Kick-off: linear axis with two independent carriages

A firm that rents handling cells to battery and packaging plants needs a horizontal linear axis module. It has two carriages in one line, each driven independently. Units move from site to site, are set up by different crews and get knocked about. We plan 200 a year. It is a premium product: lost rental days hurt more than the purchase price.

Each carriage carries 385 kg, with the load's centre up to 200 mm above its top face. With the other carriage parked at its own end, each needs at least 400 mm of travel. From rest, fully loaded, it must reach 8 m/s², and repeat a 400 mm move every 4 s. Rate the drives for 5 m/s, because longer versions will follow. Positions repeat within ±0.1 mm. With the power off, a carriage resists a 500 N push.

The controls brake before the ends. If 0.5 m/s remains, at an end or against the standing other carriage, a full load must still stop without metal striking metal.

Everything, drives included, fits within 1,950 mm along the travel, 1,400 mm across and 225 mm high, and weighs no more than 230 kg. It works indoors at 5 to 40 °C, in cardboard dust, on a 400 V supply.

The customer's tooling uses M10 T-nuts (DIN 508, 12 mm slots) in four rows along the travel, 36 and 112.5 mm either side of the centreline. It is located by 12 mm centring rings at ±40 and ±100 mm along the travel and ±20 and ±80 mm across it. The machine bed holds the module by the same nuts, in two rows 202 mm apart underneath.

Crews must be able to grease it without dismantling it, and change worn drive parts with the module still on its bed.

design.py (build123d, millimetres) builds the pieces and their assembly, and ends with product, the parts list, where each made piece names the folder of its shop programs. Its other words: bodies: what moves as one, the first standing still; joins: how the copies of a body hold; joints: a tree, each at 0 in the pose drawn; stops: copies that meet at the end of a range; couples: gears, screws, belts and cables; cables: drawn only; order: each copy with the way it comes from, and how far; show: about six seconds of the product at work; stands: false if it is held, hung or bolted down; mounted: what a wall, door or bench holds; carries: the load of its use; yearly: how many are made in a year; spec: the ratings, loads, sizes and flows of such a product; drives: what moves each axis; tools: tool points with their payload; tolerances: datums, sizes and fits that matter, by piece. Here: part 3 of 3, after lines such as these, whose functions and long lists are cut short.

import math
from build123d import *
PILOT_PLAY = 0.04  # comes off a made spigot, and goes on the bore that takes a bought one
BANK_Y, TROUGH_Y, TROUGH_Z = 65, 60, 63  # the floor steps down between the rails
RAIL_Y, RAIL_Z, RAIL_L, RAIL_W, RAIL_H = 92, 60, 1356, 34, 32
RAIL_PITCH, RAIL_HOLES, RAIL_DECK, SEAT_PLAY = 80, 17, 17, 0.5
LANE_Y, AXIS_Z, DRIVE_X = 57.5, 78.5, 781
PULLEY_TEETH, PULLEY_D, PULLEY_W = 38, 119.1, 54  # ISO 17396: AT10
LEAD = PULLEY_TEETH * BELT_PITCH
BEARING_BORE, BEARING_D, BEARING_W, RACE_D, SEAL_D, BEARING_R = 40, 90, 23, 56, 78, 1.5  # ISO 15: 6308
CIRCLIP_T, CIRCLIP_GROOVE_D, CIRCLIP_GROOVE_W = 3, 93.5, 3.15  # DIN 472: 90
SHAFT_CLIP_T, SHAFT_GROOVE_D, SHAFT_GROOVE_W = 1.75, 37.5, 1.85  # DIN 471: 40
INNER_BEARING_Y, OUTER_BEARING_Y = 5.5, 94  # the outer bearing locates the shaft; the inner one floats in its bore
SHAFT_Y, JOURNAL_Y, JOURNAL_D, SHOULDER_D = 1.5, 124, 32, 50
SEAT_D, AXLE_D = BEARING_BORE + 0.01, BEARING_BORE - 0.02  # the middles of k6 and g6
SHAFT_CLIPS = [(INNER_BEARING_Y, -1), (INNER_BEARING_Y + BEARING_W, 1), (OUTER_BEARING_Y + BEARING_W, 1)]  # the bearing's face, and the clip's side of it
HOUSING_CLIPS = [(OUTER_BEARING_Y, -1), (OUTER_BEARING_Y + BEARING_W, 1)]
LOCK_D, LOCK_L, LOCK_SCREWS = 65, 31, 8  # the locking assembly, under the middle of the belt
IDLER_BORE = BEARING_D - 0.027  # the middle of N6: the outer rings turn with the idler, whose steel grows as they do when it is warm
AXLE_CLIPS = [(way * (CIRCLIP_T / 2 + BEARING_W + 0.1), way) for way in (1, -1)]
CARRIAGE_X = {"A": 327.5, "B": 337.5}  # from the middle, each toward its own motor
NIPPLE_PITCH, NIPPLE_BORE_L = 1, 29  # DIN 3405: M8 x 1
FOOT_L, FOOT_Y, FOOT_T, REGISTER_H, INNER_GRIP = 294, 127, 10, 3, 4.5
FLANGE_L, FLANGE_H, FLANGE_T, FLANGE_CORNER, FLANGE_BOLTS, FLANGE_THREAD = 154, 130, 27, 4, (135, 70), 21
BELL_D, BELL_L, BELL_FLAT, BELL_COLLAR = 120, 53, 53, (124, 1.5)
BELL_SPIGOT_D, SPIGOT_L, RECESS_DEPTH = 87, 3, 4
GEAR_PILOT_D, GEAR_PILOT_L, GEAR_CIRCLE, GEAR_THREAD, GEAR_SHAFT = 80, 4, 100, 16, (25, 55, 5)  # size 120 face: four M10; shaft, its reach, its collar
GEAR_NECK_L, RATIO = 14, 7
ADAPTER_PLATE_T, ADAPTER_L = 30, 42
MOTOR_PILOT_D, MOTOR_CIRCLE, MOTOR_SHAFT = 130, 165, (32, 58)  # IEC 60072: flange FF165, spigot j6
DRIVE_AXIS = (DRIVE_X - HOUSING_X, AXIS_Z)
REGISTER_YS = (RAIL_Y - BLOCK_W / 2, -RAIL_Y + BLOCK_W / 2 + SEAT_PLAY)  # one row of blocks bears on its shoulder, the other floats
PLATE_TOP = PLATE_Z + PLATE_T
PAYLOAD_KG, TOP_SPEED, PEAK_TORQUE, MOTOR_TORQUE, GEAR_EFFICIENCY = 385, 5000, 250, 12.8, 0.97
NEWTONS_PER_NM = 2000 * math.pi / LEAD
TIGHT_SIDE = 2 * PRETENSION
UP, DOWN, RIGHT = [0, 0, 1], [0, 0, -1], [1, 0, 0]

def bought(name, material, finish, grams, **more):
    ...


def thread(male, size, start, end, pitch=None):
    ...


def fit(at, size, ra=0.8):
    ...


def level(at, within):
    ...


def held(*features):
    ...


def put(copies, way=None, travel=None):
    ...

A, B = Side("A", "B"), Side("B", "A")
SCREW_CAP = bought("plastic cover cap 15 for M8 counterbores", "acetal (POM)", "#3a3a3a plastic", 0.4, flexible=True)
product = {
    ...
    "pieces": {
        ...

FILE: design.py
        "Long housing screw": {"bought": "ISO4762 M8x110"},
        "Tension screw": bought("socket cap screw M8 x 80, threaded to the head, with locking patch", "bolt steel 23MnB4", "blackened steel", 33,
                                threads=[thread(True, 8, (0, 0, 0), (0, 0, -80))]),
        "Gearbox screw": {"bought": "ISO4762 M10x80"},
        "Runner screw": {"bought": "ISO4762 M8x20"},
        "Hub screw": {"bought": "ISO4762 M8x20"},
        "Inner runner screw": {"bought": "ISO4762 M8x16"},
        "Ear screw": {"bought": "ISO4762 M8x20"},
        "Strip screw": {"bought": "ISO4026 M8x12"},
        "Clamp screw": {"bought": "ISO4762 M8x25"},
        "Flange screw": {"bought": "ISO4762 M10x45", "finish": "zinc steel"},
        "Motor screw": {"bought": "ISO4762 M10x35", "finish": "zinc steel"},
        "Guard screw": {"bought": "ISO4762 M8x30", "finish": "zinc steel"},
        "Wiper screw": {"bought": "ISO4762 M4x25"},
        "Cover screw": {"bought": "ISO10642 M4x12", "finish": "zinc steel"},
        "Grease plug": {"bought": "ISO4026 M8x8", "finish": "blackened steel"},
        "Centre plug": {"bought": "ISO4026 M6x6", "finish": "zinc steel"},
        "Housing dowel": {"bought": "ISO2338 8x20"},
        "Plate dowel": {"bought": "ISO2338 8x20"},
        "Ear dowel": {"bought": "ISO2338 8x20"},
        "O-ring": {"bought": "ORING 5x1.5"},
        "Switch magnet": {"bought": "MAGNET 15x8"},
        "Rail cap": SCREW_CAP,
        "Frame cap": SCREW_CAP,
        "Plate cap": SCREW_CAP,
        "Holder cap": SCREW_CAP,
        "Access cap": bought("plastic cover cap 11", "LDPE", "#3a3a3a plastic", 0.2, flexible=True),
        "Funnel nipple": bought("funnel grease nipple DIN 3405 A M8x1", "free-cutting steel 11SMnPb30", "zinc steel", 3,
                                threads=[thread(True, 8, (0, 0, 0), (0, 0, -6), NIPPLE_PITCH)]),
    },
    "bodies": {"frame": ["Frame-1"], **A.bodies(), **B.bodies()},
    "joins": A.joins() + B.joins(),
    "joints": A.joints() + B.joints(),
    "stops": A.stops() + B.stops(),
    "couples": A.couples() + B.couples(),
    "drives": [{"joint": f"carriage {side.name}", "by": side.all("Motor stator", "Motor rotor"), "speed": TOP_SPEED, "brake": True,
                "rated": round(MOTOR_TORQUE * RATIO * GEAR_EFFICIENCY * NEWTONS_PER_NM), "peak": round(PEAK_TORQUE * NEWTONS_PER_NM)} for side in (A, B)],
    "tools": [{"on": side.one("Carriage plate"), "at": side.at(CARRIAGE_X[side.name], 0, PLATE_TOP), "payload_kg": PAYLOAD_KG} for side in (A, B)],
    "carries": [{"on": side.all("Carriage plate"), "newtons": round(PAYLOAD_KG * 9.81)} for side in (A, B)],
    # Supply, for each motor, from its drive in the cabinet through one hybrid cable to the M23 socket (30 A):
    #   3 x 400 V, 12 A lasting, 40 A for a second, from the inverter: the orange lead to the stator.
    #   24 V, 0.8 A, from the drive's brake output: the red pair to the holding brake.
    #   12 V, 0.1 A, and data, from the drive's encoder input: the grey lead to the encoder.
    #   Protective earth: the green wire to the earth screw in the motor's end shield.
    # Fuses, overload trips and the braking resistor are in the cabinet; guards round the travel belong to the machine that takes the axis.
    # The cabinet's stop button brakes both carriages, then cuts both inverters through safe torque off and drops the brakes.
    # From the absolute encoders the drives watch both ends and the gap between the carriages; the buffers take only what speed is left after braking.
    "cables": A.cables() + B.cables(),
    # Screws and buffer studs go in with medium thread lock, grease plugs and nipples with thread sealant; clamp and strip screws take 5 Nm.
    # The first rail is clamped against its shoulder while it is screwed down.
    "order": [put(["Frame-1"]), put(A.all("Frame cap") + B.all("Frame cap"), B.motorward, 20), put(A.all("Guide rail") + B.all("Guide rail"), UP, 110),
              put(A.all("Rail screw"), UP, 120), put(A.all("Rail cap"), UP, 80), *A.carriage_steps(), *A.second_rail_steps(), *B.carriage_steps(),
              *A.end_steps(), *B.end_steps(), *A.belt_steps(), *B.belt_steps(), *A.drive_steps(), *B.drive_steps(),
              *A.guard_steps(), *B.guard_steps()],
    "show": [{"move": {"carriage A": A.travel(a), "carriage B": B.travel(b)}, "seconds": seconds} for a, b, seconds in [
        (420, 420, 0.7), (210, 210, 1), (-10, 420, 1), (420, -10, 1.4), (420, 420, 1.2), (CARRIAGE_X["A"], CARRIAGE_X["B"], 0.7)]],
    "tolerances": {
        "Frame": held(*[level((RAIL_PITCH / 2, y, z), 0.02) for y, z in ((RAIL_Y, RAIL_Z), (-RAIL_Y, RAIL_Z), (RAIL_Y - RAIL_W / 2, TROUGH_Z))]),
        "Carriage body": held(*[level((0, y, z), 0.02) for y, z in ((RAIL_Y, 0), (-RAIL_Y, 0), (REGISTER_YS[0], -REGISTER_H / 2))]),
        "Drive housing": held(*[fit((DRIVE_AXIS[0], y + BEARING_W / 2, AXIS_Z), "H7") for y in (INNER_BEARING_Y, OUTER_BEARING_Y, JOURNAL_Y)],
                              *[level((DRIVE_AXIS[0], y + way * CIRCLIP_GROOVE_W, AXIS_Z + BEARING_D / 2 + 1), 0.05) for y, way in HOUSING_CLIPS]),
        "Drive shaft": held(*[fit((d / 2, 0, y + BEARING_W / 2 - SHAFT_Y), "js6", 0.4)
                              for d, y in ((SEAT_D, INNER_BEARING_Y), (SEAT_D, LANE_Y), (SEAT_D, OUTER_BEARING_Y), (JOURNAL_D, JOURNAL_Y))],
                            *[level((SHAFT_GROOVE_D / 2 + 0.5, 0, y + way * SHAFT_GROOVE_W - SHAFT_Y), 0.04) for y, way in SHAFT_CLIPS],
                            level((SHOULDER_D / 2 - 1, 0, OUTER_BEARING_Y - SHAFT_Y), 0.04)),
        "Drive pulley": held(fit((LOCK_D / 2, 0, PULLEY_W / 2), "H8")),
        "Idler pulley": held(*[fit((IDLER_BORE / 2, 0, way * BEARING_W / 2), "JS6") for way in (1, -1)]),
        "Idler axle": held(fit((AXLE_D / 2, 0, 0), "js6", 0.4), *[level((SHAFT_GROOVE_D / 2 + 0.5, 0, z + way * SHAFT_GROOVE_W), 0.05) for z, way in AXLE_CLIPS]),
        "Gearbox flange": held(fit(((BEARING_D - PILOT_PLAY) / 2, 0, -2), "js7"), fit((BELL_SPIGOT_D / 2, 0, FLANGE_T - 2), "H7"), level((BELL_D / 2, 0, FLANGE_T), 0.05)),
        "Coupling housing": held(fit(((BELL_SPIGOT_D - PILOT_PLAY) / 2, 0, -1), "js7"), fit(((GEAR_PILOT_D + PILOT_PLAY) / 2, 0, BELL_L - 2), "JS7"),
                                 level((GEAR_CIRCLE / 2, 0, BELL_L), 0.05)),
        "Adapter plate": held(fit(((GEAR_PILOT_D + PILOT_PLAY) / 2, 0, GEAR_NECK_L / 2), "JS7")),
        "Motor adapter": held(fit((GEAR_PILOT_D / 2, 0, -1), "h7"), fit(((MOTOR_PILOT_D + PILOT_PLAY) / 2, 0, ADAPTER_L - 2), "JS7")),
    },
    "stands": False,
    "mounted": ["Frame-1"],
    "spec": {"grams": 220000, "size": [1762, 1380, None], "volts": 400,
             "rpm": round(60 * TOP_SPEED / LEAD * RATIO),
             "loads": [{"on": side.one("Clamp jaw"), "newtons": TIGHT_SIDE, "way": side.out} for side in (A, B)]},
}
